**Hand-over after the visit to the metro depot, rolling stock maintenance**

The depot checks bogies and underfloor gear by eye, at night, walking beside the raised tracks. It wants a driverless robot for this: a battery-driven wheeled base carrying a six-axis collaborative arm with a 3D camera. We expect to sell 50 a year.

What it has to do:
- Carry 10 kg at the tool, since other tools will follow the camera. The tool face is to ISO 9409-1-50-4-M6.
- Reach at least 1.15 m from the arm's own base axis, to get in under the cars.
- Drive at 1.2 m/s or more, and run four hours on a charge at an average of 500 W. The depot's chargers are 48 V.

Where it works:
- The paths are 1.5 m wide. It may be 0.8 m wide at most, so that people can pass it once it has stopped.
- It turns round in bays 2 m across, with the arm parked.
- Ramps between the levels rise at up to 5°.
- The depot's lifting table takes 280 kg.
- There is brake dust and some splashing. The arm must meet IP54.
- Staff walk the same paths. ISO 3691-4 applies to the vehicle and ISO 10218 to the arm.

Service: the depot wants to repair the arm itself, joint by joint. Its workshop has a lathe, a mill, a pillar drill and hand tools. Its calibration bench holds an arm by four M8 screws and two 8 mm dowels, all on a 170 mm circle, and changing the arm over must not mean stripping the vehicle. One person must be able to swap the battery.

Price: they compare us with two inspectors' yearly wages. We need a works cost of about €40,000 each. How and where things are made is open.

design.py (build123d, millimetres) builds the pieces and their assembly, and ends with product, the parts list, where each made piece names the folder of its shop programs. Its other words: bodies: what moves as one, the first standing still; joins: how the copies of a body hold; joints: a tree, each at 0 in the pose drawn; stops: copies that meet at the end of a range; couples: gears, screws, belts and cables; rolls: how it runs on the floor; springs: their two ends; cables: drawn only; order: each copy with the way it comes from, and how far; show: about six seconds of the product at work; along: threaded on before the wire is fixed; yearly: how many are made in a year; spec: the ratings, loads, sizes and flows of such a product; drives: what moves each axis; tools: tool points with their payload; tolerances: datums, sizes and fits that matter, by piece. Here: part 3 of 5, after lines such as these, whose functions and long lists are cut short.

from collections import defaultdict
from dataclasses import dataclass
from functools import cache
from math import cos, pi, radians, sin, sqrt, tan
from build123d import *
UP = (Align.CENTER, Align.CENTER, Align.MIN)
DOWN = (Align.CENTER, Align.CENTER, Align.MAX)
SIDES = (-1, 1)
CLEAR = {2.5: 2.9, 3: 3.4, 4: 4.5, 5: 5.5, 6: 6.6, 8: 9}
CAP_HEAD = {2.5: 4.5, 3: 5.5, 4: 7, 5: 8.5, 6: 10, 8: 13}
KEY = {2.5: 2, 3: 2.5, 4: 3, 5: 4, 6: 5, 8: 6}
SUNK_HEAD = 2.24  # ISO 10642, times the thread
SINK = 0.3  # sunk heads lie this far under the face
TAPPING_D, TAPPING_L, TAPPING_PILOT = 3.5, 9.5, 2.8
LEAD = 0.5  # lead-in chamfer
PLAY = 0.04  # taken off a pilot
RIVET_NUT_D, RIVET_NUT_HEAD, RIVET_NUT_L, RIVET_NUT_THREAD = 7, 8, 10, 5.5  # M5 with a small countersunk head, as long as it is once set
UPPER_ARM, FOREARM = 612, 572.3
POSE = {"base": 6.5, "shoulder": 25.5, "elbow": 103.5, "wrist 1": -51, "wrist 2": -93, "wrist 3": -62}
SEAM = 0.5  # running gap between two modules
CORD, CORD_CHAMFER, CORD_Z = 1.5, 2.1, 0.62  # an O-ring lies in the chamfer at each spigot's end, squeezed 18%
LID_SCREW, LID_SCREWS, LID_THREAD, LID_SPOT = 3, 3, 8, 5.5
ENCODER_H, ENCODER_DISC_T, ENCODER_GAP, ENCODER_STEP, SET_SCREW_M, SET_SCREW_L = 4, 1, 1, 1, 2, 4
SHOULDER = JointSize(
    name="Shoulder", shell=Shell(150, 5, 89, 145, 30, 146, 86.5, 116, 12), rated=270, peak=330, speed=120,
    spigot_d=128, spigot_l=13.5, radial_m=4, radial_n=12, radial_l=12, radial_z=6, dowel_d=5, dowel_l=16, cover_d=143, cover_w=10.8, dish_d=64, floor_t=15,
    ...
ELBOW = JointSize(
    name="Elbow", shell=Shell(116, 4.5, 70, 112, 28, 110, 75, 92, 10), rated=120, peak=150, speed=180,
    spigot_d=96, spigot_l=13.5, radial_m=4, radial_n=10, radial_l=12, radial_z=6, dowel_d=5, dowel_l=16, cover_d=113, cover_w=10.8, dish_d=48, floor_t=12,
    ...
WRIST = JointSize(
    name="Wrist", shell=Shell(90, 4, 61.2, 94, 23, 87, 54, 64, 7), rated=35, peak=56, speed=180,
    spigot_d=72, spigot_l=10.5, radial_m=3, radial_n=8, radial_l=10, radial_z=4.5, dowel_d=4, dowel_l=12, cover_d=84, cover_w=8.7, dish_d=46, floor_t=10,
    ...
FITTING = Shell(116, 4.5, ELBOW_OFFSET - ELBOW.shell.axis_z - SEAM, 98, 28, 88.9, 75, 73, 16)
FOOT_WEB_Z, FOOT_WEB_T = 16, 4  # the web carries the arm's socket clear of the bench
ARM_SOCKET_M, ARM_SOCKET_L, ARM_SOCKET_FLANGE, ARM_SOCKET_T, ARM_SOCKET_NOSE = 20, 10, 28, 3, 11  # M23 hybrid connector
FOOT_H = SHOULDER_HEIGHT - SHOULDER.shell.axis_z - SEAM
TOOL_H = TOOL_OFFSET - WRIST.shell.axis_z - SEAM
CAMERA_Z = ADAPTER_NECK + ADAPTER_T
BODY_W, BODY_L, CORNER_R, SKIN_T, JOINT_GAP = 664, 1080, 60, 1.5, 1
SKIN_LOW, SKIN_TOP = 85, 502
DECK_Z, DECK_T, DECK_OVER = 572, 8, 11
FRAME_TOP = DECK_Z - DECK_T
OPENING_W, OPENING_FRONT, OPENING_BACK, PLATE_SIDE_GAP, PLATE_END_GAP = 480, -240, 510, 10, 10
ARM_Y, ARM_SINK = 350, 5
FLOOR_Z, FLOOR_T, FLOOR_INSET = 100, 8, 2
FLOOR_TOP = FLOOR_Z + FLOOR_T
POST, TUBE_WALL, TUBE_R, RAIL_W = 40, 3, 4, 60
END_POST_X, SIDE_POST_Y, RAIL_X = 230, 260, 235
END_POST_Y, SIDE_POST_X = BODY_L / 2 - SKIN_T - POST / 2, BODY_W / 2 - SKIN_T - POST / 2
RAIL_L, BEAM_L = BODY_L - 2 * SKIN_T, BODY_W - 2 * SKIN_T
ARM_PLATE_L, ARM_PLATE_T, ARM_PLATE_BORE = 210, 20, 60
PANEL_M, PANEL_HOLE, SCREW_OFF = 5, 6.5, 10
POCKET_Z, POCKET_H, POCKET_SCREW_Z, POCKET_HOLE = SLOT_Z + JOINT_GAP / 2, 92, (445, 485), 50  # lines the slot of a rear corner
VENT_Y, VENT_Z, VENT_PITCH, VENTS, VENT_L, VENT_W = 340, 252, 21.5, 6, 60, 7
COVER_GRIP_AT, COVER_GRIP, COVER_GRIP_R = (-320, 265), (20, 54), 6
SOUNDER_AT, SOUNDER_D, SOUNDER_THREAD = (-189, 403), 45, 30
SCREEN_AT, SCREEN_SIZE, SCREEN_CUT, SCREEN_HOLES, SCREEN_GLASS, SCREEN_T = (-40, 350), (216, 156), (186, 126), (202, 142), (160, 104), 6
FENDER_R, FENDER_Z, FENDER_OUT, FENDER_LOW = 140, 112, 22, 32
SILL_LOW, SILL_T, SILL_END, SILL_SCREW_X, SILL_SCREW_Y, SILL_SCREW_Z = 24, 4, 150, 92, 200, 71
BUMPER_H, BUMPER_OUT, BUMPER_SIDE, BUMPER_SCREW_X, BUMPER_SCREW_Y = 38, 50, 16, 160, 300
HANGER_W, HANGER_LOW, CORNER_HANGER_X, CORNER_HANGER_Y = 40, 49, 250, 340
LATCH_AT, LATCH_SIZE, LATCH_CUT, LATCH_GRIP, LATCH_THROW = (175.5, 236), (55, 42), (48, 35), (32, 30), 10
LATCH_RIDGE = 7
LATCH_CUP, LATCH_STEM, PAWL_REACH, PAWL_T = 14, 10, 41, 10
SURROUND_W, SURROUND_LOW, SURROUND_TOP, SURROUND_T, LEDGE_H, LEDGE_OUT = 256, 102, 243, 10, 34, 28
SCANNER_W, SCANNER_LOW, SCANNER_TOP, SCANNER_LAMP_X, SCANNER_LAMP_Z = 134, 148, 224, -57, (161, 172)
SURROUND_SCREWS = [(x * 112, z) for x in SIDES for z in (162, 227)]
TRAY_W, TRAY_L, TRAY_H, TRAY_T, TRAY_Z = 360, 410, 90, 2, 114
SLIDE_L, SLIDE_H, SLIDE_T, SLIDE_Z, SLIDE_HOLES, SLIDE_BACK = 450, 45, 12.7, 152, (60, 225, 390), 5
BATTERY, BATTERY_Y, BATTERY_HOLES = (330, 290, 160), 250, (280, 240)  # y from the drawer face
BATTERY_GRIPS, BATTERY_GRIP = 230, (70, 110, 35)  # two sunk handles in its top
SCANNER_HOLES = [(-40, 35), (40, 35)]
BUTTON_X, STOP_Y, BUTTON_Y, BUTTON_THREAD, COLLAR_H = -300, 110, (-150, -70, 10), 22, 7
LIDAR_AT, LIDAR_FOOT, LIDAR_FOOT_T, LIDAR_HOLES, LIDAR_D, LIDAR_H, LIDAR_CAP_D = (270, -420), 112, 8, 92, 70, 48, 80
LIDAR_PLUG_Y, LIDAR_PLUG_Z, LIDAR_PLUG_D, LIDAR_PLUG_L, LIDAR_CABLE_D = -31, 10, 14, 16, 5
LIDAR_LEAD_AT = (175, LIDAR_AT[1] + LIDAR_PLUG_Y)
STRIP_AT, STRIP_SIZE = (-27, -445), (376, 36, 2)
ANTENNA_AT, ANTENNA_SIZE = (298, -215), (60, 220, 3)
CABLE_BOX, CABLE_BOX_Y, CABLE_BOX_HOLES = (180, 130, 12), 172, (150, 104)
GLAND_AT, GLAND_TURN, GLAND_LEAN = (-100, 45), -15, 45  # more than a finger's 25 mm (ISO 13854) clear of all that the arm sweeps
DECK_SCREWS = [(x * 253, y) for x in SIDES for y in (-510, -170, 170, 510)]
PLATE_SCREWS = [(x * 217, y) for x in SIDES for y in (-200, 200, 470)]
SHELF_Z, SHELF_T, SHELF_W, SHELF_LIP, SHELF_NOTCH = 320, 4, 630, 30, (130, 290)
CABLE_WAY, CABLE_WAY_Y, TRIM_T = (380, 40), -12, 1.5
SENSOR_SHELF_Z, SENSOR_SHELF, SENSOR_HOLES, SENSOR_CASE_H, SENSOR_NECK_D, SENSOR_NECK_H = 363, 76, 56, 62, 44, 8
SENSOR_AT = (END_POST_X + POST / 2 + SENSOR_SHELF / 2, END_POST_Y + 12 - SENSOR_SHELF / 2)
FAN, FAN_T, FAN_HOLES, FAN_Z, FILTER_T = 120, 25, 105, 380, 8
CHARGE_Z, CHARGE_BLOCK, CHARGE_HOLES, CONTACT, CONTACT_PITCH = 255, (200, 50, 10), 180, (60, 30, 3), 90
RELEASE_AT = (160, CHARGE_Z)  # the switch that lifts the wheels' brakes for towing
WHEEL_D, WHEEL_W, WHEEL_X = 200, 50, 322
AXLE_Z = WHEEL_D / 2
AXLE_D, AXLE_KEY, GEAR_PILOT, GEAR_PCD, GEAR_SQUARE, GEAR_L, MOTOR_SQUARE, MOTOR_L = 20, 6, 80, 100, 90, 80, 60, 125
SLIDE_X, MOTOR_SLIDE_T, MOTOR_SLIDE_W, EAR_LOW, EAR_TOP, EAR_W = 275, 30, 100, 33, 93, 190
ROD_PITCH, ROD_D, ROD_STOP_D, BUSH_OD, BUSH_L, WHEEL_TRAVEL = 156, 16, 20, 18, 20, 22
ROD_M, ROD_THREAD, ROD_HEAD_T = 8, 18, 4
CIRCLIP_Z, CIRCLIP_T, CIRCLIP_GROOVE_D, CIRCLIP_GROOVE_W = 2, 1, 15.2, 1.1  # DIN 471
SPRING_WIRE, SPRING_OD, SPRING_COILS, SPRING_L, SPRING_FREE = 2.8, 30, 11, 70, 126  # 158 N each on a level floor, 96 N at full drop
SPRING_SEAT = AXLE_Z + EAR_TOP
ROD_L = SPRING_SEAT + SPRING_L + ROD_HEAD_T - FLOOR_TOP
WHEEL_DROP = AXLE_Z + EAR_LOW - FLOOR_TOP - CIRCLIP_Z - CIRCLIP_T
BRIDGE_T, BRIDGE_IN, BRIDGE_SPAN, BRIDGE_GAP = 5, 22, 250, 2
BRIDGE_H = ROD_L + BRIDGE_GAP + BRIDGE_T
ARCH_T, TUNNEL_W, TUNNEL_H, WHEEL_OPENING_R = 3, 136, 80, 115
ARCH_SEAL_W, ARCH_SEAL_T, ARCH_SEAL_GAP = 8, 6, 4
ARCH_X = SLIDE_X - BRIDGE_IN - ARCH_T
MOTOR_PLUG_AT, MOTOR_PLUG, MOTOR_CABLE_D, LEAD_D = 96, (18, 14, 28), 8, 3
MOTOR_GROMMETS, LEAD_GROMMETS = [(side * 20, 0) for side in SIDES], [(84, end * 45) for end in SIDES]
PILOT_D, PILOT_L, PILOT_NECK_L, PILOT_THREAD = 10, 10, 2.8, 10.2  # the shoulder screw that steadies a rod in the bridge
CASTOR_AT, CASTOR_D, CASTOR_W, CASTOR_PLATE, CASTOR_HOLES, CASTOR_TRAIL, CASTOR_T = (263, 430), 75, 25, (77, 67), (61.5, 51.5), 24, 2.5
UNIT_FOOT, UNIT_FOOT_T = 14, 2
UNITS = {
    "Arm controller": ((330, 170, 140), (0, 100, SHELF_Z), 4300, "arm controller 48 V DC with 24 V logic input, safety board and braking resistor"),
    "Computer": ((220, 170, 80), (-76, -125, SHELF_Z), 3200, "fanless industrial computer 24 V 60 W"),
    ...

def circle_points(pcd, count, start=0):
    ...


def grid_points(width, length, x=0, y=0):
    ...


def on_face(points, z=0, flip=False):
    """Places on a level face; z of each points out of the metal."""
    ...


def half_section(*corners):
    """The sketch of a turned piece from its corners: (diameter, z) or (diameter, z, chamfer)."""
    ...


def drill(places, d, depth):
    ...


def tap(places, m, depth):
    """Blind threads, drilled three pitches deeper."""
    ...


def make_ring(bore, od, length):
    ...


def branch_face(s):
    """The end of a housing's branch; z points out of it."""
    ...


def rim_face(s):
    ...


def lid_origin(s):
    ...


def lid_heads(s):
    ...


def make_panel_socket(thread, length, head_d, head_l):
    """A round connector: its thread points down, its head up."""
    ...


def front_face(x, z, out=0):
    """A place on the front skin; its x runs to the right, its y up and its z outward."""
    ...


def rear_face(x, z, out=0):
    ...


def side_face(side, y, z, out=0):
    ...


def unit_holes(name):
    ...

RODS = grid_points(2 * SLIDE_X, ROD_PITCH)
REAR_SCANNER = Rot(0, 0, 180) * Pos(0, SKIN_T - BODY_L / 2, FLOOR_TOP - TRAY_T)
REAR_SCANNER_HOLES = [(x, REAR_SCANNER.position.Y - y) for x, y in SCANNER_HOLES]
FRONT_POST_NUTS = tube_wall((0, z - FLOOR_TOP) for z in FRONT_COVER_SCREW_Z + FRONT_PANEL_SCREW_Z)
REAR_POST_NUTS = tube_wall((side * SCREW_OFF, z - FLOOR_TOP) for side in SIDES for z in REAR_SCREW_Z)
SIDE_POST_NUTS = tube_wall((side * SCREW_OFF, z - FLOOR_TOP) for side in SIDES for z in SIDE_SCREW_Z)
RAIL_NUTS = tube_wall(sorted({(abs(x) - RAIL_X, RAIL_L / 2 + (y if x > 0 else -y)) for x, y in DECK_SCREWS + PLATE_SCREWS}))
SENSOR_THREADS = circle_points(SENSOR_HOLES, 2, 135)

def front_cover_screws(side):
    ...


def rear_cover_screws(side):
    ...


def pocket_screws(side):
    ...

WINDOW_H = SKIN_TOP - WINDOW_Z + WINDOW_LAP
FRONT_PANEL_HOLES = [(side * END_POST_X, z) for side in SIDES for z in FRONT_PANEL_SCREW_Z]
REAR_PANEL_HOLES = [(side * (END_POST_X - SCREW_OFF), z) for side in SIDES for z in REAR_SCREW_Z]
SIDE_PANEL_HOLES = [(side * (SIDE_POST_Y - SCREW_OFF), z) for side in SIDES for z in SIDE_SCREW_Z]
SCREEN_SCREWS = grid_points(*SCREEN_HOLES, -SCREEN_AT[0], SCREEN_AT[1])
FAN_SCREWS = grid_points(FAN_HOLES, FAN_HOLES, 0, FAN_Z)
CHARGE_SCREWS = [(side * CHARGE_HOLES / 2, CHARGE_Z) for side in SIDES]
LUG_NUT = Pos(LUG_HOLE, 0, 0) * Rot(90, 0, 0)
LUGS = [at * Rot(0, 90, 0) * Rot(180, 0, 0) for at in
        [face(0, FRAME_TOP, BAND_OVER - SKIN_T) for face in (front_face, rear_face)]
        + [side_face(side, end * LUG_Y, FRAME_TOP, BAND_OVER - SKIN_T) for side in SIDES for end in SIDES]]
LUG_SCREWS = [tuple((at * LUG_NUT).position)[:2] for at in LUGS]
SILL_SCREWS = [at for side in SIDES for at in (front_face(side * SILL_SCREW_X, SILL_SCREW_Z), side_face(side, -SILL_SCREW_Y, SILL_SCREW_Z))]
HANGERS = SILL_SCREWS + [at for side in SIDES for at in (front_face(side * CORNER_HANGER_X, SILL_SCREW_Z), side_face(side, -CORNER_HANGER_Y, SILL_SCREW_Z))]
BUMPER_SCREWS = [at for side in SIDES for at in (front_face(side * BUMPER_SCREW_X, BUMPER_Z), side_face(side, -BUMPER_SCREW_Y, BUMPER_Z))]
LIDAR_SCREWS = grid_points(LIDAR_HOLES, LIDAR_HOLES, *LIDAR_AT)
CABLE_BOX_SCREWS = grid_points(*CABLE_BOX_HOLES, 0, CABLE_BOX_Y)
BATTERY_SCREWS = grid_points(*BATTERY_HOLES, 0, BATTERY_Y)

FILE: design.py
@cache
def make_handle_surround():
    """The black frame round the front scanner; the fingers reach into its ledge from below."""
    ledge = SURROUND_LOW + LEDGE_H
    with BuildPart() as surround:
        with BuildSketch(Plane.YZ):
            Polygon((SURROUND_LOW, 0), (SURROUND_TOP, 0), (SURROUND_TOP, SURROUND_T), (ledge + 10, SURROUND_T), (ledge, LEDGE_OUT),
                    (SURROUND_LOW, LEDGE_OUT), align=None)
        extrude(amount=SURROUND_W / 2, both=True)
        fillet(surround.edges().filter_by(Axis.X).filter_by_position(Axis.Z, 1, LEDGE_OUT), 2.5)
        with BuildSketch():
            with Locations((0, (SURROUND_LOW + SURROUND_TOP) / 2)):
                RectangleRounded(SURROUND_W, SURROUND_TOP - SURROUND_LOW, 9)
            with Locations((0, (SCANNER_LOW + SCANNER_TOP) / 2)):
                RectangleRounded(SCANNER_W + 2, SCANNER_TOP - SCANNER_LOW + 2, 2, mode=Mode.SUBTRACT)
        extrude(amount=LEDGE_OUT, mode=Mode.INTERSECT)
        with Locations((0, SURROUND_LOW, LEDGE_OUT / 2)):
            Box(SURROUND_W - 40, 2 * (LEDGE_H - 6), LEDGE_OUT - 8, mode=Mode.SUBTRACT)
        drill(on_face(SURROUND_SCREWS, flip=True), TAPPING_PILOT, SURROUND_T - 1.2)
    return surround.part


@cache
def make_safety_scanner():
    """In the tray's coordinates: the case stands on the tray, and the optical head looks out through the drawer's face."""
    low, top = SCANNER_LOW - TRAY_Z, SCANNER_TOP - TRAY_Z
    with BuildPart() as scanner:
        with BuildSketch(Plane.XY.offset(low)):
            with Locations((0, 20)):
                RectangleRounded(SCANNER_W, 96, 14)
        extrude(amount=top - low)
        fillet(scanner.edges().group_by(Axis.Z)[-1], 6)
        with Locations((0, -20, low + 8)):  # the slot that the beam leaves by
            Box(SCANNER_W, 30, 30, align=UP, mode=Mode.SUBTRACT)
        with Locations(*[Pos(SCANNER_LAMP_X, -5, z - TRAY_Z) * Rot(90, 0, 0) for z in SCANNER_LAMP_Z]):
            Cone(2.5, 1.5, 2, align=UP)
        with Locations((0, 6, low + 8)):
            Cone(26, 32, 30, align=UP)
        with Locations((0, 36, TRAY_T)):
            Box(SCANNER_W - 24, 56, low, align=UP)
        drill(on_face(SCANNER_HOLES, TRAY_T, flip=True), 5, 10)
    return scanner.part


@cache
def make_battery():
    with BuildPart() as pack:
        Box(*BATTERY, align=UP)
        fillet(pack.edges().filter_by(Axis.Z), 8)
        with Locations((0, 0, BATTERY[2])), GridLocations(BATTERY_GRIPS, 0, 2, 1):
            Box(*BATTERY_GRIP, align=DOWN, mode=Mode.SUBTRACT)
            Box(18, BATTERY_GRIP[1], 10, align=DOWN)
        with Locations((100, BATTERY[1] / 2, 20)):  # its socket, without the pins
            Box(40, 33, 20)
        drill(on_face(grid_points(*BATTERY_HOLES), flip=True), 5, 10)
    return pack.part


@cache
def make_slide_rail(stage):
    """The three nested rails of a drawer slide: x runs from the frame to the drawer, y back from the front end"""
    height = SLIDE_H - 7.6 * stage
    low, high, web = [(0, 11, (0, 3)), (5.5, 11, (5.5, 7)), (7.2, SLIDE_T, (9.7, SLIDE_T))][stage]
    length, tab = SLIDE_L - 2 * bool(stage), 2
    balls = [(9, side * (SLIDE_H / 2 - 2.5 - 3.8 * row)) for side in SIDES for row in (0, 1)]
    tabs = [[(3, 0, 8)], [(3.2, SLIDE_L / 2 + tab, 8), (7, 0, -8)], [(7.4, SLIDE_L / 2 + tab, -8)]][stage]
    with BuildPart() as rail:
        with BuildSketch(Plane.XZ):
            with Locations((sum(web) / 2, 0)):
                Rectangle(web[1] - web[0], height)
            with Locations(((low + high) / 2, 0)), GridLocations(0, height - 1.2, 1, 2):
                Rectangle(high - low, 1.2)
            with Locations(*balls):  # the rows of balls are drawn as bars on the middle rail
                Circle(1.7 if stage == 1 else 1.75, mode=Mode.ADD if stage == 1 else Mode.SUBTRACT)
        extrude(amount=-length)
        with Locations(*tabs):  # end stops
            Box(2.3, tab, 6, align=(Align.MIN, Align.MIN, Align.CENTER))
        if not stage:
            with Locations((0, SLIDE_L, 0)):
                Box(SLIDE_T - 1, tab, SLIDE_H / 3, align=(Align.MIN, Align.MAX, Align.CENTER))
        if stage != 1:
            drill([Pos(SLIDE_T, y, 0) * Rot(0, 90, 0) for y in SLIDE_HOLES], 4, SLIDE_T)
    return rail.part


PAWL = Pos(LATCH_THROW / 2, 0, -SKIN_T - POST - 0.8) * Rot(180, 0, 0)  # it catches behind the front post


@cache
def make_latch_body():
    """A flush slam latch that snaps into its cut-out; its spring pushes the slider toward +x."""
    with BuildPart() as body:
        with BuildSketch():
            RectangleRounded(*LATCH_SIZE, 3)
        extrude(amount=2)
        chamfer(body.edges().group_by(Axis.Z)[-1], 1)
        Box(*LATCH_CUT, LATCH_CUP, align=DOWN)
        with BuildSketch(Plane.YZ):
            half = LATCH_CUT[1] / 2
            Polygon((half + 0.7, -SKIN_T), (-half - 0.7, -SKIN_T), (-half, -7), (half, -7), align=None)
        extrude(amount=8, both=True)
        with Locations((0, 0, 2)):
            Box(LATCH_GRIP[0] + LATCH_THROW, LATCH_GRIP[1], LATCH_CUP, align=DOWN, mode=Mode.SUBTRACT)
        with BuildSketch():
            SlotCenterToCenter(LATCH_THROW + 1, LATCH_STEM + 0.2)
        extrude(amount=-LATCH_CUP, mode=Mode.SUBTRACT)
    return body.part


@cache
def make_latch_slider():
    width, height = LATCH_GRIP
    with BuildPart() as slider:
        with Locations((LATCH_THROW / 2, 0, 1)):
            Box(width, height - 0.2, LATCH_CUP - 1.1, align=DOWN)
            Cylinder(LATCH_STEM / 2, 1 - PAWL.position.Z, align=DOWN)
        with BuildSketch(Plane.XZ):  # the finger hooks under the ridge that it pushes, and pulls the drawer by it
            inner, outer, floor = (LATCH_THROW - width) / 2, (LATCH_THROW + width) / 2 - 1.5, 3.5 - LATCH_CUP
            Polygon((inner + 1.5, floor), (outer, floor), (outer, 1), (inner + LATCH_RIDGE, 1), (inner + LATCH_RIDGE, -0.5), (inner + 1.5, -0.5), align=None)
        extrude(amount=height / 2 - 1.5, both=True, mode=Mode.SUBTRACT)
        with Locations((LATCH_THROW / 2, 0, -LATCH_CUP - 0.1)):
            Cylinder(LATCH_STEM, 2, align=DOWN)
        drill([PAWL], 4, 8)
    return slider.part


@cache
def make_latch_pawl():
    tip = PAWL_REACH - LATCH_THROW / 2
    with BuildPart() as pawl:
        with BuildSketch(Plane.XZ):
            Polygon((-7, 0), (tip, 0), (tip, 1), (tip - PAWL_T + 2, PAWL_T), (-7, PAWL_T), align=None)
        extrude(amount=8, both=True)
        drill([Pos(0, 0, PAWL_T)], CLEAR[4], PAWL_T)
    return pawl.part


# ================================================================ Base: wheel drives and castors
GEAR_BOLTS = circle_points(GEAR_PCD, 4, 45)
ROD_BORES = [Pos(side * ROD_PITCH / 2, EAR_TOP, MOTOR_SLIDE_T / 2) * Rot(-90, 0, 0) for side in SIDES]
HUB_Z = WHEEL_X - WHEEL_W / 2 - SLIDE_X + MOTOR_SLIDE_T / 2
HUB_L = 36


@cache
def make_motor_slide():
    """z runs outward along the axle from the gearbox's face, y points up."""
    with BuildPart() as slide:
        with BuildSketch() as outline:
            Rectangle(MOTOR_SLIDE_W, MOTOR_SLIDE_W)
            with Locations((0, (EAR_LOW + EAR_TOP) / 2)):
                Rectangle(EAR_W, EAR_TOP - EAR_LOW)
            fillet([v for v in outline.vertices() if abs(v.X) > MOTOR_SLIDE_W / 2 + 1 or v.Y < 0], 3)
            fillet([v for v in outline.vertices() if abs(abs(v.X) - MOTOR_SLIDE_W / 2) < 0.1 and v.Y > 0], 9)
            Circle(GEAR_PILOT / 2, mode=Mode.SUBTRACT)
        extrude(amount=MOTOR_SLIDE_T)
        drill(on_face(GEAR_BOLTS, MOTOR_SLIDE_T), CLEAR[6], MOTOR_SLIDE_T)
        drill(on_face(GEAR_BOLTS, MOTOR_SLIDE_T), 11, 10)
        drill(ROD_BORES, BUSH_OD, EAR_TOP - EAR_LOW)
    return slide.part


@cache
def make_guide_rod():
    """Its head seats the spring and its circlip ends the drop, so that the wheel drive leaves the bench with its springs captive."""
    d, stop, head = ROD_D - 0.06, SPRING_SEAT - FLOOR_TOP + WHEEL_TRAVEL, ROD_L - ROD_HEAD_T
    with BuildPart() as rod:
        revolve(half_section((0, 0), (d, 0, LEAD), (d, stop), (ROD_STOP_D, stop), (ROD_STOP_D, head), (SPRING_OD, head), (SPRING_OD, ROD_L, 1), (0, ROD_L)), Axis.Z)
        add(Pos(0, 0, CIRCLIP_Z) * make_ring(CIRCLIP_GROOVE_D, ROD_STOP_D, CIRCLIP_GROOVE_W), mode=Mode.SUBTRACT)
        tap([Rot(180, 0, 0), Pos(0, 0, ROD_L)], ROD_M, ROD_THREAD)
    return rod.part


def make_wheel_spring():
    return make_ring(SPRING_OD - 2 * SPRING_WIRE, SPRING_OD, SPRING_L)


@cache
def make_gearmotor_case():
    with BuildPart() as case:
        with BuildSketch():
            RectangleRounded(GEAR_SQUARE, GEAR_SQUARE, 8)
        extrude(amount=-14)
        Cylinder(GEAR_SQUARE / 2 - 1, GEAR_L, align=DOWN)
        with BuildSketch(Plane.XY.offset(-GEAR_L)):
            RectangleRounded(MOTOR_SQUARE, MOTOR_SQUARE, 6)
        extrude(amount=-MOTOR_L)
        with Locations((0, MOTOR_SQUARE / 2, -MOTOR_PLUG_AT)):  # its angled plug
            Box(*MOTOR_PLUG, align=(Align.CENTER, Align.MIN, Align.CENTER))
        Cylinder((GEAR_PILOT - PLAY) / 2, MOTOR_SLIDE_T - 2, align=UP)
        chamfer(case.edges().group_by(Axis.Z)[-1], 1)
        drill([Pos(0, 0, MOTOR_SLIDE_T)], 30.1, MOTOR_SLIDE_T + 20)
        drill(on_face(GEAR_BOLTS), 6, 14)
    return case.part


@cache
def make_gearmotor_shaft():
    with BuildPart() as shaft:
        revolve(half_section((0, -19.9), (30, -19.9), (30, HUB_Z), (AXLE_D, HUB_Z), (AXLE_D, HUB_Z + HUB_L - 0.5, 1), (0, HUB_Z + HUB_L - 0.5)), Axis.Z)
        with Locations((0, AXLE_D / 2 - 0.5, HUB_Z + HUB_L / 2)):  # DIN 6885 key
            Box(AXLE_KEY, AXLE_KEY, HUB_L - 8)
        drill([Pos(0, 0, HUB_Z + HUB_L)], 6, 18)
    return shaft.part


@cache
def make_wheel_centre():
    rim = WHEEL_D - 30
    with BuildPart() as wheel:
        revolve(half_section((AXLE_D, 0, LEAD), (50, 0), (50, 14), (rim - 14, 14), (rim - 14, 0), (rim, 0), (rim, WHEEL_W), (rim - 14, WHEEL_W),
                             (rim - 14, 26), (50, 26), (50, HUB_L), (AXLE_D, HUB_L)), Axis.Z)
        with Locations((0, AXLE_D / 2 - 0.2, 0)):
            Box(AXLE_KEY, AXLE_KEY, HUB_L, align=UP, mode=Mode.SUBTRACT)
    return wheel.part


@cache
def make_wheel_tyre():
    with BuildPart() as tyre:
        add(make_ring(WHEEL_D - 30, WHEEL_D, WHEEL_W))
        fillet(tyre.edges().filter_by(GeomType.CIRCLE).group_by(SortBy.RADIUS)[-1], 6)
    return tyre.part


CASTOR_AXLE = Pos(-CASTOR_TRAIL, 0, CASTOR_D / 2 - FLOOR_Z) * Rot(90, 0, 0)


@cache
def make_castor_plate():
    with BuildPart() as plate:
        with BuildSketch():
            RectangleRounded(*CASTOR_PLATE, 6)
        extrude(amount=-CASTOR_T)
        revolve(half_section((0, 0), (44, 0), (44, -6.9), (10, -6.9), (10, -14.1), (15, -14.1), (15, -16.5), (0, -16.5)), Axis.Z)
        drill(on_face(grid_points(*CASTOR_HOLES)), 8.5, CASTOR_T)
    return plate.part


@cache
def make_castor_fork():
    x, _, z = CASTOR_AXLE.position
    with BuildPart() as fork:
        with BuildSketch(Plane.XZ):
            Polygon((25, -11.5), (-25, -11.5), (x - 10, z), (x - 6, z - 9), (x + 6, z - 9), (25, -20), align=None)
        extrude(amount=16 + CASTOR_T, both=True)
        with Locations((0, 0, -14)):
            Box(2 * CASTOR_D, 32, FLOOR_Z, align=DOWN, mode=Mode.SUBTRACT)
            Cylinder(25, 7, align=UP)
        drill([Pos()], 10.2, 15)
        with Locations(CASTOR_AXLE):
            Cylinder(4, 46)
    return fork.part


@cache
def make_castor_wheel():
    with BuildPart() as wheel:
        Cylinder(CASTOR_D / 2, CASTOR_W)
        fillet(wheel.edges().filter_by(GeomType.CIRCLE), 4)
        Cylinder(9, 31.6)
        Hole(4.1)
    return wheel.part

# ================================================================ Base: bought electrics
@cache
def make_boxed_unit(name):
    (width, length, height), (x, y, _) = UNITS[name][:2]
    with BuildPart() as unit:
        Box(width, length, height, align=UP)
        chamfer(unit.edges().group_by(Axis.Z)[-1], 2)
        if width > 150:  # cooling fins
            with Locations((0, 0, height)), GridLocations(14, 0, width // 14 - 1, 1):
                Box(8, length, 16, mode=Mode.SUBTRACT)
        Box(width + 2 * UNIT_FOOT, length, UNIT_FOOT_T, align=UP)
        drill(on_face([(u - x, v - y) for u, v in unit_holes(name)], UNIT_FOOT_T), CLEAR[4], UNIT_FOOT_T)
    return unit.part


@cache
def make_corner_sensor(head):
    """An oblong case under a round optical head of that height."""
    with BuildPart() as sensor:
        with BuildSketch():
            RectangleRounded(SENSOR_NECK_D + 1, 68, 12, rotation=45)
        extrude(amount=SENSOR_CASE_H)
        revolve(half_section((0, 0), (SENSOR_NECK_D, 0), (SENSOR_NECK_D, SENSOR_CASE_H + SENSOR_NECK_H), (SENSOR_NECK_D - 6, SENSOR_CASE_H + head),
                             (0, SENSOR_CASE_H + head)), Axis.Z)
        drill(on_face(SENSOR_THREADS, flip=True), 4, 8)
    return sensor.part


@cache
def make_lidar_foot():
    with BuildPart() as foot:
        with BuildSketch():
            RectangleRounded(LIDAR_FOOT, LIDAR_FOOT, 8)
        extrude(amount=LIDAR_FOOT_T)
        chamfer(foot.edges().group_by(Axis.Z)[-1], 3)
        plug = Pos(-LIDAR_FOOT / 2, LIDAR_PLUG_Y, LIDAR_PLUG_Z) * Rot(0, -90, 0)
        add(plug * make_panel_socket(LIDAR_PLUG_D + 4, 18, LIDAR_PLUG_D, LIDAR_PLUG_L))
        drill(on_face(grid_points(LIDAR_HOLES, LIDAR_HOLES), LIDAR_FOOT_T), CLEAR[4], LIDAR_FOOT_T)
        drill(on_face(grid_points(LIDAR_HOLES, LIDAR_HOLES), LIDAR_FOOT_T), 8, 3)
    return foot.part


@cache
def make_lidar_window():
    with BuildPart() as window:
        Cylinder(LIDAR_D / 2, LIDAR_H, align=UP)
    return window.part


@cache
def make_lidar_cap():
    with BuildPart() as cap:
        revolve(half_section((0, 0), (LIDAR_CAP_D, 0, 1), (LIDAR_CAP_D, 6, 2), (46, 8), (44, 11), (0, 11)), Axis.Z)
    return cap.part


@cache
def make_button_body():
    with BuildPart() as body:
        revolve(half_section((0, -40), (20, -40), (20, -18), (BUTTON_THREAD, -18), (BUTTON_THREAD, 0), (30, 0), (30, COLLAR_H, 1), (0, COLLAR_H)), Axis.Z)
    return body.part


@cache
def make_stop_head():
    with BuildPart() as head:
        revolve(half_section((0, 0), (18, 0), (18, 4), (31, 4), (31, 17), (40, 18), (40, 25, 2), (0, 27)), Axis.Z)
    return head.part


@cache
def make_push_button():
    with BuildPart() as button:
        add(make_button_body())
        Cylinder(12, COLLAR_H + 5, align=UP)
        fillet(button.edges().sort_by(Axis.Z)[-1], 3)
    return button.part


@cache
def make_panel_nut(thread):
    with BuildPart() as nut:
        with BuildSketch():
            RegularPolygon(thread / 2 + 2, 6, major_radius=False)
            Circle(thread / 2, mode=Mode.SUBTRACT)
        extrude(amount=4)
    return nut.part


@cache
def make_sounder():
    with BuildPart() as sounder:
        add(make_panel_socket(SOUNDER_THREAD, 25, SOUNDER_D, 4))
        drill([Pos(0, 0, 4)], SOUNDER_D - 12, 1)
    return sounder.part


@cache
def make_screen_bezel():
    with BuildPart() as screen:
        with BuildSketch():
            RectangleRounded(*SCREEN_SIZE, 4)
        extrude(amount=SCREEN_T)
        Box(*SCREEN_CUT, 30, align=DOWN)
        with Locations((0, 0, SCREEN_T)):
            Box(SCREEN_GLASS[0] + 3, SCREEN_GLASS[1] + 3, 2, align=DOWN, mode=Mode.SUBTRACT)
        drill(on_face(grid_points(*SCREEN_HOLES), flip=True), 3, SCREEN_T - 0.6)
    return screen.part


@cache
def make_pad(width, length, height):
    with BuildPart() as pad:
        with BuildSketch():
            RectangleRounded(width, length, 3)
        extrude(amount=height)
    return pad.part


@cache
def make_charge_block():
    with BuildPart() as block:
        add(make_pad(*CHARGE_BLOCK))
        drill(on_face(circle_points(CHARGE_HOLES, 2), flip=True), 4, 8)
    return block.part


@cache
def make_fan():
    with BuildPart() as fan:
        with BuildSketch():
            RectangleRounded(FAN, FAN, 6)
            Circle(FAN / 2 - 3, mode=Mode.SUBTRACT)
            Circle(22)
            with PolarLocations(FAN / 3, 7):
                Rectangle(FAN / 3 - 2, 8)
        extrude(amount=FAN_T)
        add([make_ring(d, d + 4, 2) for d in range(54, FAN - 10, 14)])  # finger guard
        drill(on_face(grid_points(FAN_HOLES, FAN_HOLES), FAN_T), 4, FAN_T)
    return fan.part


@cache
def make_fan_filter():
    with BuildPart() as frame:
        add(make_pad(FAN + 4, FAN + 4, FILTER_T))
        with GridLocations(0, 11, 1, 8):  # the mat behind the louvres is left out
            Box(90, VENT_W, FILTER_T, align=UP, mode=Mode.SUBTRACT)
        drill(on_face(grid_points(FAN_HOLES, FAN_HOLES), FILTER_T), CLEAR[4], FILTER_T)
    return frame.part


# ================================================================ Standard parts
@cache
def make_screw(standard, m, length):
    with BuildPart() as screw:
        if standard == "ISO10642":
            head, top = [(m, (1 - SUNK_HEAD) * m / 2), (SUNK_HEAD * m, 0)], 0
        elif standard == "ISO4762":
            head, top = [(m, 0), (CAP_HEAD[m], 0), (CAP_HEAD[m], m, m / 10)], m
        else:
            head, top = [(m, 0), (1.9 * m, 0), (1.9 * m, 0.1 * m), (1.5 * m, 0.38 * m), (0.9 * m, 0.55 * m)], 0.55 * m
        revolve(half_section((0, -length), (m, -length, m / 10), *head, (0, top)), Axis.Z)
        with BuildSketch(Plane.XY.offset(top)):
            RegularPolygon((KEY[m] if standard == "ISO4762" else 0.62 * m) / 2, 6, major_radius=False)
        extrude(amount=-0.45 * m, mode=Mode.SUBTRACT)
    return screw.part


@cache
def make_tapping_screw():
    with BuildPart() as screw:
        revolve(half_section((0, -TAPPING_L), (0.7, -TAPPING_L), (TAPPING_D, 2.8 - TAPPING_L), (TAPPING_D, 0), (6.6, 0), (6.6, 1.7), (4.5, 2.9), (0, 2.9)), Axis.Z)
    return screw.part


@cache
def make_rivet_nut(bore=PANEL_M):  # the collar that setting folds up behind the wall is left out
    neck = RIVET_NUT_THREAD - RIVET_NUT_L
    inside = [(bore + 0.6, 0), (bore + 0.6, neck), (bore, neck)] if bore else [(0, 0)]
    with BuildPart() as nut:
        revolve(half_section((bore, -RIVET_NUT_L), (RIVET_NUT_D, -RIVET_NUT_L, 0.4), (RIVET_NUT_D, (RIVET_NUT_D - RIVET_NUT_HEAD) / 2), (RIVET_NUT_HEAD, 0),
                             *inside), Axis.Z)
    return nut.part


@cache
def make_dowel(d, length):
    with BuildPart() as pin:
        revolve(half_section((0, 0), (d, 0, LEAD), (d, length, LEAD), (0, length)), Axis.Z)
    return pin.part


@cache
def make_pull_dowel(d, length):
    with BuildPart() as pin:
        add(make_dowel(d, length))
        drill([Pos(0, 0, length)], d / 2 + 0.5, 5)  # the thread for the puller
    return pin.part


@cache
def make_set_screw():
    with BuildPart() as screw:
        revolve(half_section((0, -SET_SCREW_L), (SET_SCREW_M, -SET_SCREW_L, 0.25), (SET_SCREW_M, 0), (0, 0)), Axis.Z)
        with BuildSketch():
            RegularPolygon(0.45, 6, major_radius=False)
        extrude(amount=-1.5, mode=Mode.SUBTRACT)
    return screw.part


@cache
def make_shoulder_screw():  # ISO 7379
    neck, tip, top = -PILOT_NECK_L, -PILOT_NECK_L - PILOT_THREAD, PILOT_L + 7
    with BuildPart() as screw:
        revolve(half_section((0, tip), (ROD_M, tip, 0.75), (ROD_M, neck), (6.25, neck), (6.25, 0), (PILOT_D, 0, 0.3), (PILOT_D, PILOT_L), (16, PILOT_L),
                             (16, top, 0.6), (0, top)), Axis.Z)
        with BuildSketch(Plane.XY.offset(top)):
            RegularPolygon(2.5, 6, major_radius=False)
        extrude(amount=-4.2, mode=Mode.SUBTRACT)
    return screw.part


@cache
def make_circlip():  # DIN 471
    r, back, lug, gap = CIRCLIP_GROOVE_D / 2, 2.2, 3.7, 3.3
    with BuildPart() as ring:
        with BuildSketch():
            with Locations((0, 0.2 * back)):
                Circle(r + 0.8 * back)
            Rectangle(3 * gap, r + lug, align=(Align.CENTER, Align.MAX))
            Circle(r + lug, mode=Mode.INTERSECT)
            Circle(r, mode=Mode.SUBTRACT)
            Rectangle(gap, 2 * r, align=(Align.CENTER, Align.MAX), mode=Mode.SUBTRACT)
            with Locations((0, -9)), GridLocations(2 * gap, 0, 2, 1):
                Circle(0.85, mode=Mode.SUBTRACT)
        extrude(amount=CIRCLIP_T)
    return ring.part


# ================================================================ Where each copy sits, what holds it and when it goes in
PLACES, BODIES, PIECES = defaultdict(list), defaultdict(list, chassis=[]), {}
JOINS, JOINTS, COUPLES, DRIVES, STOPS, SPRINGS, CABLES, WHEELS = ([] for _ in range(8))
REAMED_TOGETHER = set()
SCREW_NAMES = {"ISO4762": "Cap screw", "ISO7380": "Button screw", "ISO10642": "Countersunk screw"}
CAP, BUTTON, SUNK = SCREW_NAMES
ABOVE, BELOW = Pos(), Rot(180, 0, 0)


def put(name, at, body="chassis"):
    PLACES[name].append(at)
    BODIES[body].append(f"{name}-{len(PLACES[name])}")
    return BODIES[body][-1]


def point(at, *local):
    return [round(v, 4) for v in (at * Pos(*local)).position]


def way(at, local=(0, 0, 1)):
    return [round(v, 7) for v in (at * Pos(local)).position - at.position]


def step(copies, at, travel):
    """They come in along the z axis of that place."""
    return {"put": [copies] if isinstance(copies, str) else list(copies), "from": way(at), "travel": travel}


def group(name, steps, at, travel):
    return [{"group": name, "steps": steps}, step("@" + name, at, travel)]


def screws(standard, m, length, places, body="chassis"):
    name = f"{SCREW_NAMES[standard]} M{m}x{length} with nylon patch"
    PIECES[name] = {"bought": f"{standard} M{m}x{length}", "finish": "blackened steel" if standard == CAP else "stainless steel"}
    steps = {}
    for at in places:
        steps.setdefault(tuple(way(at)), step([], at, length + m + 5))["put"].append(put(name, at, body))
    return list(steps.values())


def screw_by_path(standard, m, length, at, *path):
    """A screw that has no straight way in; the path runs from its place outward."""
    return {"put": screws(standard, m, length, [at])[0]["put"], "path": list(path)}


def join(how, first, *others):
    JOINS.extend([first, other, how] for other in others)


def rivet_nuts(copy, at, holes):
    nuts = [put("Rivet nut", at * hole) for hole in holes]
    join("crimp", copy, *nuts)
    return step(nuts, at * holes[0], RIVET_NUT_L + 5)


def joint(name, kind, on, moves, at, **more):
    JOINTS.append({"name": name, "type": kind, "on": on, "moves": moves, "at": point(at), "axis": way(at), **more})


def run(body, at, corners, radius=0):
    """A stretch of cable along straight lines, bent at each corner."""
    spots = [(at * Pos(corner)).position for corner in corners]
    ways = [(b - a).normalized() for a, b in zip(spots, spots[1:])]
    marks = [(spots[0], ways[0])]
    for spot, before, after in zip(spots[1:], ways, ways[1:]):
        back = radius * tan(radians(before.get_angle(after) / 2))
        marks += [(spot - before * back, before), (spot + after * back, after)]
    marks.append((spots[-1], ways[-1]))
    return [[body, [round(v, 2) for v in spot], [round(v, 4) for v in along]] for spot, along in marks]


def cable(d, *runs, finish="black rubber"):
    CABLES.append({"d": d, "finish": finish, "through": [mark for stretch in runs for mark in stretch]})


def wire(d, *corners, finish="grey plastic", body="chassis"):
    cable(d, run(body, Pos(), corners, 3.5 * d), finish=finish)


def corner_turn(x, y):
    """Turns the rear right corner into the one on the side of x and y."""
    return Rot(0, 0, (0 if x > 0 else 90) if y > 0 else (-90 if x > 0 else 180))


# ---------------------------------------------------------------- Base
TRAY = Pos(0, SKIN_T - BODY_L / 2, TRAY_Z)
FRONT, REAR = front_face(0, 0), rear_face(0, 0)
FOOT = Pos(0, ARM_Y, FRAME_TOP - ARM_SINK)
TUNNEL = Pos(0, 0, FLOOR_TOP + TUNNEL_H)
GLAND = Pos(*GLAND_AT, DECK_Z) * Rot(0, 0, GLAND_TURN)


def fit_frame():
    """MIG welded in a jig and coated; then the rivet nuts are set."""
    floor = put("Floor plate", Pos(0, 0, FLOOR_Z))
    steps, nuts = [{"put": [floor]}], []

    def weld(name, at, *onto, source=ABOVE, travel=30, holes=()):
        copy = put(name, at)
        join("weld", copy, *onto)
        steps.append(step(copy, source, travel))
        if holes:
            nuts.append(rivet_nuts(copy, at, holes))
        return copy

    for turn in (0, 180):
        for at in HANGERS:
            weld("Sill hanger", Rot(0, 0, turn) * at * Pos(0, HANGER_LOW - SILL_SCREW_Z, -SILL_T - FLOOR_T), floor, source=BELOW)
    tunnel = weld("Motor tunnel", TUNNEL, floor)
    for side in SIDES:
        wall = weld("Arch wall", side_face(side, 0, FLOOR_TOP, ARCH_X - BODY_W / 2), floor, tunnel)
        weld("Spring bridge", Pos(side * SLIDE_X, 0, FLOOR_TOP + BRIDGE_H) * Rot(180, 0, 90 * side), floor, wall)
        weld("Slide bracket", side_face(side, TRAY.position.Y + SLIDE_BACK + SLIDE_L / 2, FLOOR_TOP, (TRAY_W - BODY_W) / 2 + SLIDE_T), floor)
    posts = {end: [weld("Side post", Pos(side * SIDE_POST_X, end * SIDE_POST_Y, FLOOR_TOP) * Rot(0, 0, 90 * side), floor, holes=SIDE_POST_NUTS)
                   for side in SIDES] for end in SIDES}
    weld("Shelf", Pos(0, 0, SHELF_Z), *posts[-1], *posts[1], travel=200)
    beams = [weld("Cross beam", Pos(-BEAM_L / 2, end * SIDE_POST_Y, FRAME_TOP - 1.5 * POST) * Rot(0, 90, 0), *posts[end]) for end in SIDES]
    rails = []
    for side in SIDES:
        ends = [weld("Front post", Pos(side * END_POST_X, -END_POST_Y, FLOOR_TOP), floor, holes=FRONT_POST_NUTS),
                weld("Rear post", Pos(side * END_POST_X, END_POST_Y, FLOOR_TOP) * Rot(0, 0, 180), floor, holes=REAR_POST_NUTS)]
        for end, post in zip(SIDES, ends):
            weld("Sensor shelf", Pos(side * SENSOR_AT[0], end * SENSOR_AT[1], SENSOR_SHELF_Z - SHELF_T) * corner_turn(side, end), post, source=side_face(side, 0, 0))
        rails.append(weld("Top rail", Rot(0, 0, 90 - 90 * side) * Pos(RAIL_X, -RAIL_L / 2, FRAME_TOP - POST / 2) * Rot(-90, 0, 0), *ends, *beams,
                          holes=RAIL_NUTS))
    weld("Arm plate", FOOT * Pos(0, 0, -ARM_PLATE_T), *rails)
    for y in (OPENING_FRONT + PLATE_END_GAP / 2, OPENING_BACK - PLATE_END_GAP / 2):
        weld("Gap bar", Pos(0, y, FRAME_TOP - FLOOR_T), *rails)
    grommets = [put(f"{name} grommet", TUNNEL * at) for name, holes in (("Motor", MOTOR_GROMMETS), ("Lead", LEAD_GROMMETS)) for at in on_face(holes)]
    join("snap", tunnel, *grommets)
    return steps + nuts + [step(grommets, ABOVE, 90), {"put": [put("Edge grommet", Pos(0, CABLE_WAY_Y, SHELF_Z - SHELF_T / 2))], "in_place": "opened"}]


def fit_castor(number, x, y):
    at, swivel, wheel = Pos(x, y, FLOOR_Z) * Rot(0, 0, -90), f"castor swivel {number}", f"castor wheel {number}"
    unit = [put("Castor plate", at), put("Castor fork", at, swivel), put("Castor wheel", at * CASTOR_AXLE, wheel)]
    joint(swivel, "hinge", "chassis", swivel, at)
    joint(wheel, "hinge", swivel, wheel, at * CASTOR_AXLE)
    WHEELS.append([wheel, unit[2]])
    holes = [at * hole for hole in on_face(grid_points(*CASTOR_HOLES), -CASTOR_T, flip=True)]
    return [step(unit, BELOW, 70), *(screw_by_path(CAP, 8, 12, hole, [0, 0, -25], [(hole.position.X - x) / 3, 0, -80]) for hole in holes)]


def fit_wheel_drive(hand, side):
    body, wheel = f"{hand} suspension", f"{hand} wheel"
    at = side_face(side, 0, AXLE_Z, SLIDE_X - (MOTOR_SLIDE_T + BODY_W) / 2)
    slide = put("Motor slide", at, body)
    steps, rods = [{"put": [slide]}], [(x, y) for x, y in RODS if x * side > 0]
    for x, y in rods:
        for z, source in ((EAR_LOW, BELOW), (EAR_TOP - BUSH_L, ABOVE)):
            bush = put("Guide bush", Pos(x, y, AXLE_Z + z), body)
            join("press", bush, slide)
            steps.append(step(bush, source, BUSH_L + 40))
        spring, rod = put("Wheel spring", Pos(x, y, SPRING_SEAT)), put("Guide rod", Pos(x, y, FLOOR_TOP))
        clip = put("Rod circlip", Pos(x, y, FLOOR_TOP + CIRCLIP_Z))
        join("snap", clip, rod)
        SPRINGS.append({"copy": spring, "from": ["chassis", [x, y, SPRING_SEAT + SPRING_L]], "to": [body, [x, y, SPRING_SEAT]]})
        steps += [step(spring, ABOVE, 20), step(rod, ABOVE, ROD_L + 5), step(clip, BELOW, 10)]
    STOPS.extend({"joint": body, "at": end, "between": [slide, stop]} for end, stop in ((WHEEL_TRAVEL, rod), (-WHEEL_DROP, clip)))
    motor = [put("Gearmotor case", at, body), put("Gearmotor shaft", at, wheel)]
    hub = at * Pos(0, 0, HUB_Z)
    tyre = put("Drive wheel tyre", hub, wheel)
    steps += [step(motor, at * BELOW, 80), *screws(CAP, 6, 30, [at * hole for hole in on_face(GEAR_BOLTS, MOTOR_SLIDE_T - 10)], body),
              step([put("Drive wheel centre", hub, wheel), tyre], at, 45), step(put("Wheel washer", hub * Pos(0, 0, HUB_L), wheel), at, 20),
              *screws(CAP, 6, 16, [hub * Pos(0, 0, HUB_L + 3)], wheel)]
    # The wheel drops at the foot of a ramp and over a dip
    joint(body, "slide", "chassis", body, Pos(side * SLIDE_X, 0, SPRING_SEAT), range=[-WHEEL_DROP, WHEEL_TRAVEL], holds_by="load")
    joint(wheel, "hinge", body, wheel, Pos(side * WHEEL_X, 0, AXLE_Z) * Rot(0, 90, 0))
    DRIVES.append({"joint": wheel, "by": motor, "rated": 23, "peak": 69, "speed": 900, "brake": True})
    WHEELS.append([wheel, tyre])
    return [*group(f"{hand} wheel drive", steps, at, 300), step([put("Shoulder screw", top) for top in on_face(rods, FLOOR_TOP + ROD_L)], ABOVE, 30),
            *screws(CAP, ROD_M, 20, on_face(rods, FLOOR_Z, flip=True))]


def fit_electrics():
    steps = []
    for name, (_, place, _, _) in sorted(UNITS.items(), key=lambda unit: abs(unit[1][1][1])):
        end = 1 if place[1] > 0 else -1
        steps.append({"put": [put(name, Pos(place))], "path": [[0, 0, 5], [0, 250 * end, 0], [-place[0], 350 * end, 0]]})
        steps += [{**each, "travel": 110} for each in screws(CAP, 4, 6 if place[2] == SHELF_Z else 8, on_face(unit_holes(name), place[2] + UNIT_FOOT_T))]
    for x, y in grid_points(2 * SENSOR_AT[0], 2 * SENSOR_AT[1]):
        at = Pos(x, y, SENSOR_SHELF_Z) * corner_turn(x, y)
        hand, side = ("Right", 1) if x > 0 else ("Left", -1)
        if y > 0:
            bench = [{"put": [put(f"{hand} scanner pocket", Pos())]}, {"put": [put("Scanner grommet", Pos(x, y, POCKET_Z + SKIN_T))], "in_place": "opened"},
                     step(put("Rear scanner", at), BELOW, 50)]
            steps += group(f"{hand.lower()} corner scanner", bench, side_face(side, 0, 0), 100) + screws(BUTTON, 4, 8, pocket_screws(side))
        else:
            steps.append(step(put("Obstacle sensor", at), side_face(side, 0, 0), 100))
        steps += screws(CAP, 4, 10, [at * hole for hole in on_face(SENSOR_THREADS, -SHELF_T, flip=True)])
    return steps + [step(put("Rear safety scanner", REAR_SCANNER), REAR, 100), *screws(CAP, 5, 16, on_face(REAR_SCANNER_HOLES, FLOOR_Z, flip=True))]


def fit_drawer():
    tray, face = put("Battery tray", TRAY, "drawer"), put("Drawer face", FRONT, "drawer")
    join("weld", face, tray)
    unlatched = {"left latch": LATCH_THROW, "right latch": LATCH_THROW}
    steps, bench = [], [{"put": [tray]}, step(face, FRONT, 20), step(put("Handle surround", FRONT, "drawer"), FRONT, 20),
                        step([put("Tapping screw", FRONT * at, "drawer") for at in on_face(SURROUND_SCREWS, -SKIN_T, flip=True)], REAR, 15)]
    for hand, side in zip(("left", "right"), SIDES):
        at = TRAY * Pos(side * (TRAY_W / 2 + SLIDE_T), SLIDE_BACK, SLIDE_Z - TRAY_Z) * Rot(0, 90 + 90 * side, 0)
        inward = at * Rot(0, 90, 0)
        rails = [put("Slide fixed rail", at), put("Slide middle rail", at, f"{hand} middle rail"), put("Slide drawer rail", at, "drawer")]
        track = front_face(side * (TRAY_W + SLIDE_T) / 2, SLIDE_Z, -SLIDE_L / 2)
        joint(f"{hand} middle rail", "slide", "chassis", f"{hand} middle rail", track, range=[0, SLIDE_L / 2],
              after=unlatched if hand == "right" else {**unlatched, "drawer": SLIDE_L / 2})
        STOPS.append({"joint": f"{hand} middle rail", "at": SLIDE_L / 2, "between": rails[:2]})
        bench += [step(rails, inward * BELOW, 50), *screws(BUTTON, 4, 6, [inward * Pos(0, y, SLIDE_T + TRAY_T) for y in SLIDE_HOLES], "drawer")]
        steps += screws(BUTTON, 4, 8, [inward * Pos(0, y, -BRIDGE_T) * BELOW for y in SLIDE_HOLES])
        at, name = front_face(side * LATCH_AT[0], LATCH_AT[1]) * Rot(0, 0, 90 - 90 * side), f"{hand} latch"
        latch = [put("Latch body", at, "drawer"), put("Latch slider", at, name)]
        join("snap", latch[0], face)
        joint(name, "slide", "drawer", name, at * Rot(0, -90, 0), range=[0, LATCH_THROW])
        STOPS.extend({"joint": name, "at": end, "between": latch} for end in (0, LATCH_THROW))
        bench.append(step(latch, FRONT, 50))
        steps += [step(put("Latch pawl", at * PAWL, name), REAR, 20), *screws(BUTTON, 4, 16, [at * PAWL * Pos(0, 0, PAWL_T)], name)]
    bench += [step(put("Front scanner", TRAY, "drawer"), REAR, TRAY_L + 40), *screws(BUTTON, 5, 10, [TRAY * at for at in on_face(SCANNER_HOLES, flip=True)], "drawer"),
              step(put("Battery", TRAY * Pos(0, BATTERY_Y, TRAY_T), "drawer"), ABOVE, 180),
              *screws(BUTTON, 5, 10, [TRAY * at for at in on_face(BATTERY_SCREWS, flip=True)], "drawer")]
    joint("drawer", "slide", "right middle rail", "drawer", track, range=[0, SLIDE_L / 2], after=unlatched)
    STOPS.append({"joint": "drawer", "at": SLIDE_L / 2, "between": rails[1:]})
    return group("battery drawer", bench, FRONT, SLIDE_L + 30) + steps


def fit_sill(name, turn):
    sill = put("Sill", turn)
    bench = [{"put": [sill]}, step(put("Bumper", turn), turn * FRONT, 420),
             *screws(BUTTON, 4, 10, [turn * at * Pos(0, 0, -SILL_T) * BELOW for at in BUMPER_SCREWS])]
    for side in SIDES:
        at = turn * Pos(side * (BODY_W / 2 - CORNER_R), CORNER_R - BODY_L / 2, SILL_LOW + BUMPER_H) * corner_turn(side, -1)
        for piece in ("LED strip", "Corner light"):  # both on acrylic foam tape, which is left out
            copy = put(piece, at)
            join("glue", copy, sill)
            bench.append(step(copy, at * Rot(0, 0, 45) * Rot(0, 90, 0), 90))
    return group(name, bench, turn * FRONT, 420) + screws(BUTTON, PANEL_M, 12, [turn * at for at in SILL_SCREWS])


def fit_skin():
    steps = fit_sill("front sill", Pos()) + fit_sill("rear sill", Rot(0, 0, 180))
    for hand, side in zip(("left", "right"), SIDES):
        at = side_face(side, 0, 0)
        cover = put(f"Front {hand} cover", Pos())
        window = put("Corner window", Pos(side * (BODY_W / 2 - CORNER_R), CORNER_R - BODY_L / 2, SKIN_TOP - WINDOW_H / 2) * Rot(0, 90 - 90 * side, -90))
        join("glue", window, cover)  # on acrylic foam tape, which is left out
        outward = Rot(0, 0, 45 * side) * FRONT
        cup = put("Grip cup", side_face(side, *COVER_GRIP_AT))
        join("snap", cup, cover)
        steps += group(f"front {hand} corner", [{"put": [cover]}, step(window, outward * BELOW, 60), step(cup, at, 20)], outward, 80)
        steps += screws(BUTTON, PANEL_M, 12, front_cover_screws(side))
        steps += [step(put(f"Rear {hand} cover", Pos()), Rot(0, 0, -45 * side) * REAR, 80), *screws(BUTTON, PANEL_M, 12, rear_cover_screws(side))]
        sheet, rim, face = put(f"{hand.title()} panel", at), put("Fender rim", at), put("Fender face", at * Pos(0, 0, FENDER_OUT))
        join("weld", rim, sheet, face)
        seal = put("Arch seal", side_face(side, 0, FLOOR_TOP, -SKIN_T - ARCH_SEAL_T))
        join("glue", seal, sheet)
        bench = [{"put": [sheet]}, step(rim, at, 20), step(face, at, 20), step(seal, at * BELOW, 20)]
        if hand == "left":
            screen = side_face(side, *SCREEN_AT)
            bench += [step([put("Screen bezel", screen), put("Screen glass", screen * Pos(0, 0, SCREEN_T - 2))], at, 70),
                      *screws(CAP, 3, 6, [at * hole for hole in on_face(SCREEN_SCREWS, -SKIN_T, flip=True)])]
        steps += group(f"{hand} side", bench, at, 80) + screws(BUTTON, PANEL_M, 12, [at * hole for hole in on_face(SIDE_PANEL_HOLES)])
    sounder, charger = front_face(*SOUNDER_AT), rear_face(0, CHARGE_Z)
    steps += group("front", [{"put": [put("Front panel", FRONT)]}, step(put("Sounder", sounder), FRONT, 30),
                             step(put("Sounder nut", sounder * Pos(0, 0, -SKIN_T) * BELOW), REAR, 30)], FRONT, 60)
    contacts = [put("Charging contact", charger * Pos(side * CONTACT_PITCH / 2, 0, CHARGE_BLOCK[2])) for side in SIDES]
    release = REAR * Pos(*RELEASE_AT)
    steps += group("rear", [{"put": [put("Rear panel", REAR)]}, step(put("Fan", rear_face(0, FAN_Z, -SKIN_T - FAN_T)), FRONT, 20),
                            step(put("Fan filter", rear_face(0, FAN_Z)), REAR, 20), *screws(BUTTON, 4, 16, [REAR * at for at in on_face(FAN_SCREWS, FILTER_T)]),
                            step(put("Brake release switch", release), REAR, 50), step(put("Button nut", release * Pos(0, 0, -SKIN_T) * BELOW), FRONT, 50),
                            step([put("Charging block", charger), *contacts], REAR, 20),
                            *screws(BUTTON, 4, 8, [REAR * at for at in on_face(CHARGE_SCREWS, -SKIN_T, flip=True)])], REAR, 60)
    return steps + screws(BUTTON, PANEL_M, 12, [FRONT * at for at in on_face(FRONT_PANEL_HOLES)] + [REAR * at for at in on_face(REAR_PANEL_HOLES)])


def fit_deck():
    halves = [put("Deck band", Rot(0, 0, turn)) for turn in (0, 180)]
    join("weld", *halves)
    bench = [{"put": halves[:1]}, step(halves[1], REAR, 20)]
    lugs = {put("Band lug", at): at for at in LUGS}
    for lug, at in lugs.items():
        join("weld", lug, halves[at.position.Y > 0])
        bench.append(step(lug, ABOVE, 40))
    bench += [rivet_nuts(lug, at, [LUG_NUT]) for lug, at in lugs.items()]
    deck = put("Deck", Pos(0, 0, FRAME_TOP))
    bench += [step(deck, ABOVE, 20), *screws(SUNK, PANEL_M, 20, on_face(LUG_SCREWS, DECK_Z - SINK))]
    for y in (STOP_Y, *BUTTON_Y):
        at = Pos(BUTTON_X, y, DECK_Z)
        button = [put("Emergency stop body", at), put("Emergency stop head", at * Pos(0, 0, COLLAR_H))] if y == STOP_Y else put("Push button", at)
        bench += [step(button, ABOVE, 50), step(put("Button nut", at * Pos(0, 0, -DECK_T) * BELOW), BELOW, 80)]
    lidar = Pos(*LIDAR_AT, DECK_Z + LIDAR_FOOT_T)
    bench += [step([put("Lidar foot", Pos(*LIDAR_AT, DECK_Z)), put("Lidar window", lidar), put("Lidar cap", lidar * Pos(0, 0, LIDAR_H))], ABOVE, 20),
              *screws(BUTTON, 4, 12, on_face(LIDAR_SCREWS, DECK_Z + LIDAR_FOOT_T - 3))]
    for name, at in (("Status light", STRIP_AT), ("Antenna", ANTENNA_AT)):  # both self-adhesive
        pad = put(name, Pos(*at, DECK_Z))
        join("glue", pad, deck)
        bench.append(step(pad, ABOVE, 20))
    grommet = put("Lidar grommet", Pos(*LIDAR_LEAD_AT, DECK_Z))
    join("snap", grommet, deck)
    bench.append(step(grommet, ABOVE, 30))
    plate = [{"put": [put("Centre plate", Pos(0, 0, FRAME_TOP))]}, step(put("Conduit gland", GLAND), ABOVE, 20),
             step(put("Gland nut", GLAND * Pos(0, 0, -DECK_T) * BELOW), BELOW, 20)]
    cover, frame = (put(name, Pos(0, CABLE_BOX_Y, DECK_Z)) for name in ("Cable box", "Cable box seal"))
    join("glue", frame, cover)  # self-adhesive
    box = group("hand hole cover", [{"put": [cover]}, step(frame, BELOW, 20)], ABOVE, 30)
    seal = put("Deck seal", Pos(0, (OPENING_FRONT + OPENING_BACK) / 2, FRAME_TOP))
    join("glue", seal, "Top rail-1", "Top rail-2", "Gap bar-1", "Gap bar-2")
    return [*group("deck", bench, ABOVE, 100), step(put("Foot seal", FOOT), ABOVE, 30), *group("centre plate", plate, ABOVE, 80),
            *screws(SUNK, PANEL_M, 20, on_face(DECK_SCREWS + PLATE_SCREWS, DECK_Z - SINK)),
            step(seal, ABOVE, 20), *box, *screws(BUTTON, 4, 12, on_face(CABLE_BOX_SCREWS, DECK_Z + 5))]


# ---------------------------------------------------------------- Arm
def plugged(j):
    """Where a module stands whose output is plugged into this one's branch."""
    return branch_face(j.shell) * Pos(0, 0, SEAM)


J1 = FOOT * Pos(0, 0, FOOT_H + SEAM) * Rot(0, 0, 180 + POSE["base"])
J2 = J1 * plugged(SHOULDER) * Rot(0, 0, 90 + POSE["shoulder"])
J3 = J2 * Pos(UPPER_ARM, 0, SHOULDER.shell.axis_z - ELBOW.shell.axis_z) * Rot(0, 0, 180)
KNUCKLE = J3 * Pos(0, 0, -SEAM) * Rot(0, 0, POSE["elbow"] - 180) * BELOW
J4 = KNUCKLE * Pos(FOREARM, 0, FITTING.axis_z - WRIST.shell.axis_z) * Rot(0, 0, 180)
J5 = J4 * Rot(0, 0, POSE["wrist 1"]) * plugged(WRIST).inverse()
J6 = J5 * Rot(0, 0, POSE["wrist 2"]) * plugged(WRIST).inverse()
TOOL = J6 * Pos(0, 0, -SEAM) * BELOW * Rot(0, 0, POSE["wrist 3"] - 90)
TOOL_FACE = TOOL * Pos(0, 0, TOOL_H)
CAMERA = TOOL_FACE * Pos(0, 0, CAMERA_Z)

ARM_SOCKET = FOOT * Pos(0, 0, FOOT_WEB_Z) * BELOW
ARM_PLUG = ARM_SOCKET * Pos(0, 0, ARM_SOCKET_T + ARM_SOCKET_NOSE)


def on_forearm(along, turn):
    """A place on the forearm's axis: x points to the camera's cable, z to the elbow."""
    return KNUCKLE * Pos(along, 0, FITTING.axis_z) * Rot(turn, 0, 0) * Rot(0, -90, 0)


def fit_lid(size, s, at, body):
    seat = at * lid_origin(s)
    return [step(put(f"{size} gasket", at * rim_face(s), body), at, s.od / 2), step(put(f"{size} lid", seat, body), at, s.od / 2),
            *({**each, "travel": s.od / 2} for each in screws(CAP, LID_SCREW, 12, [seat * head for head in lid_heads(s)], body))]


def fit_o_ring(j, mouth, body):
    return step(put(f"{j.name} O-ring", mouth * Pos(0, 0, CORD_Z - j.spigot_l), body), mouth, j.spigot_l + 5)
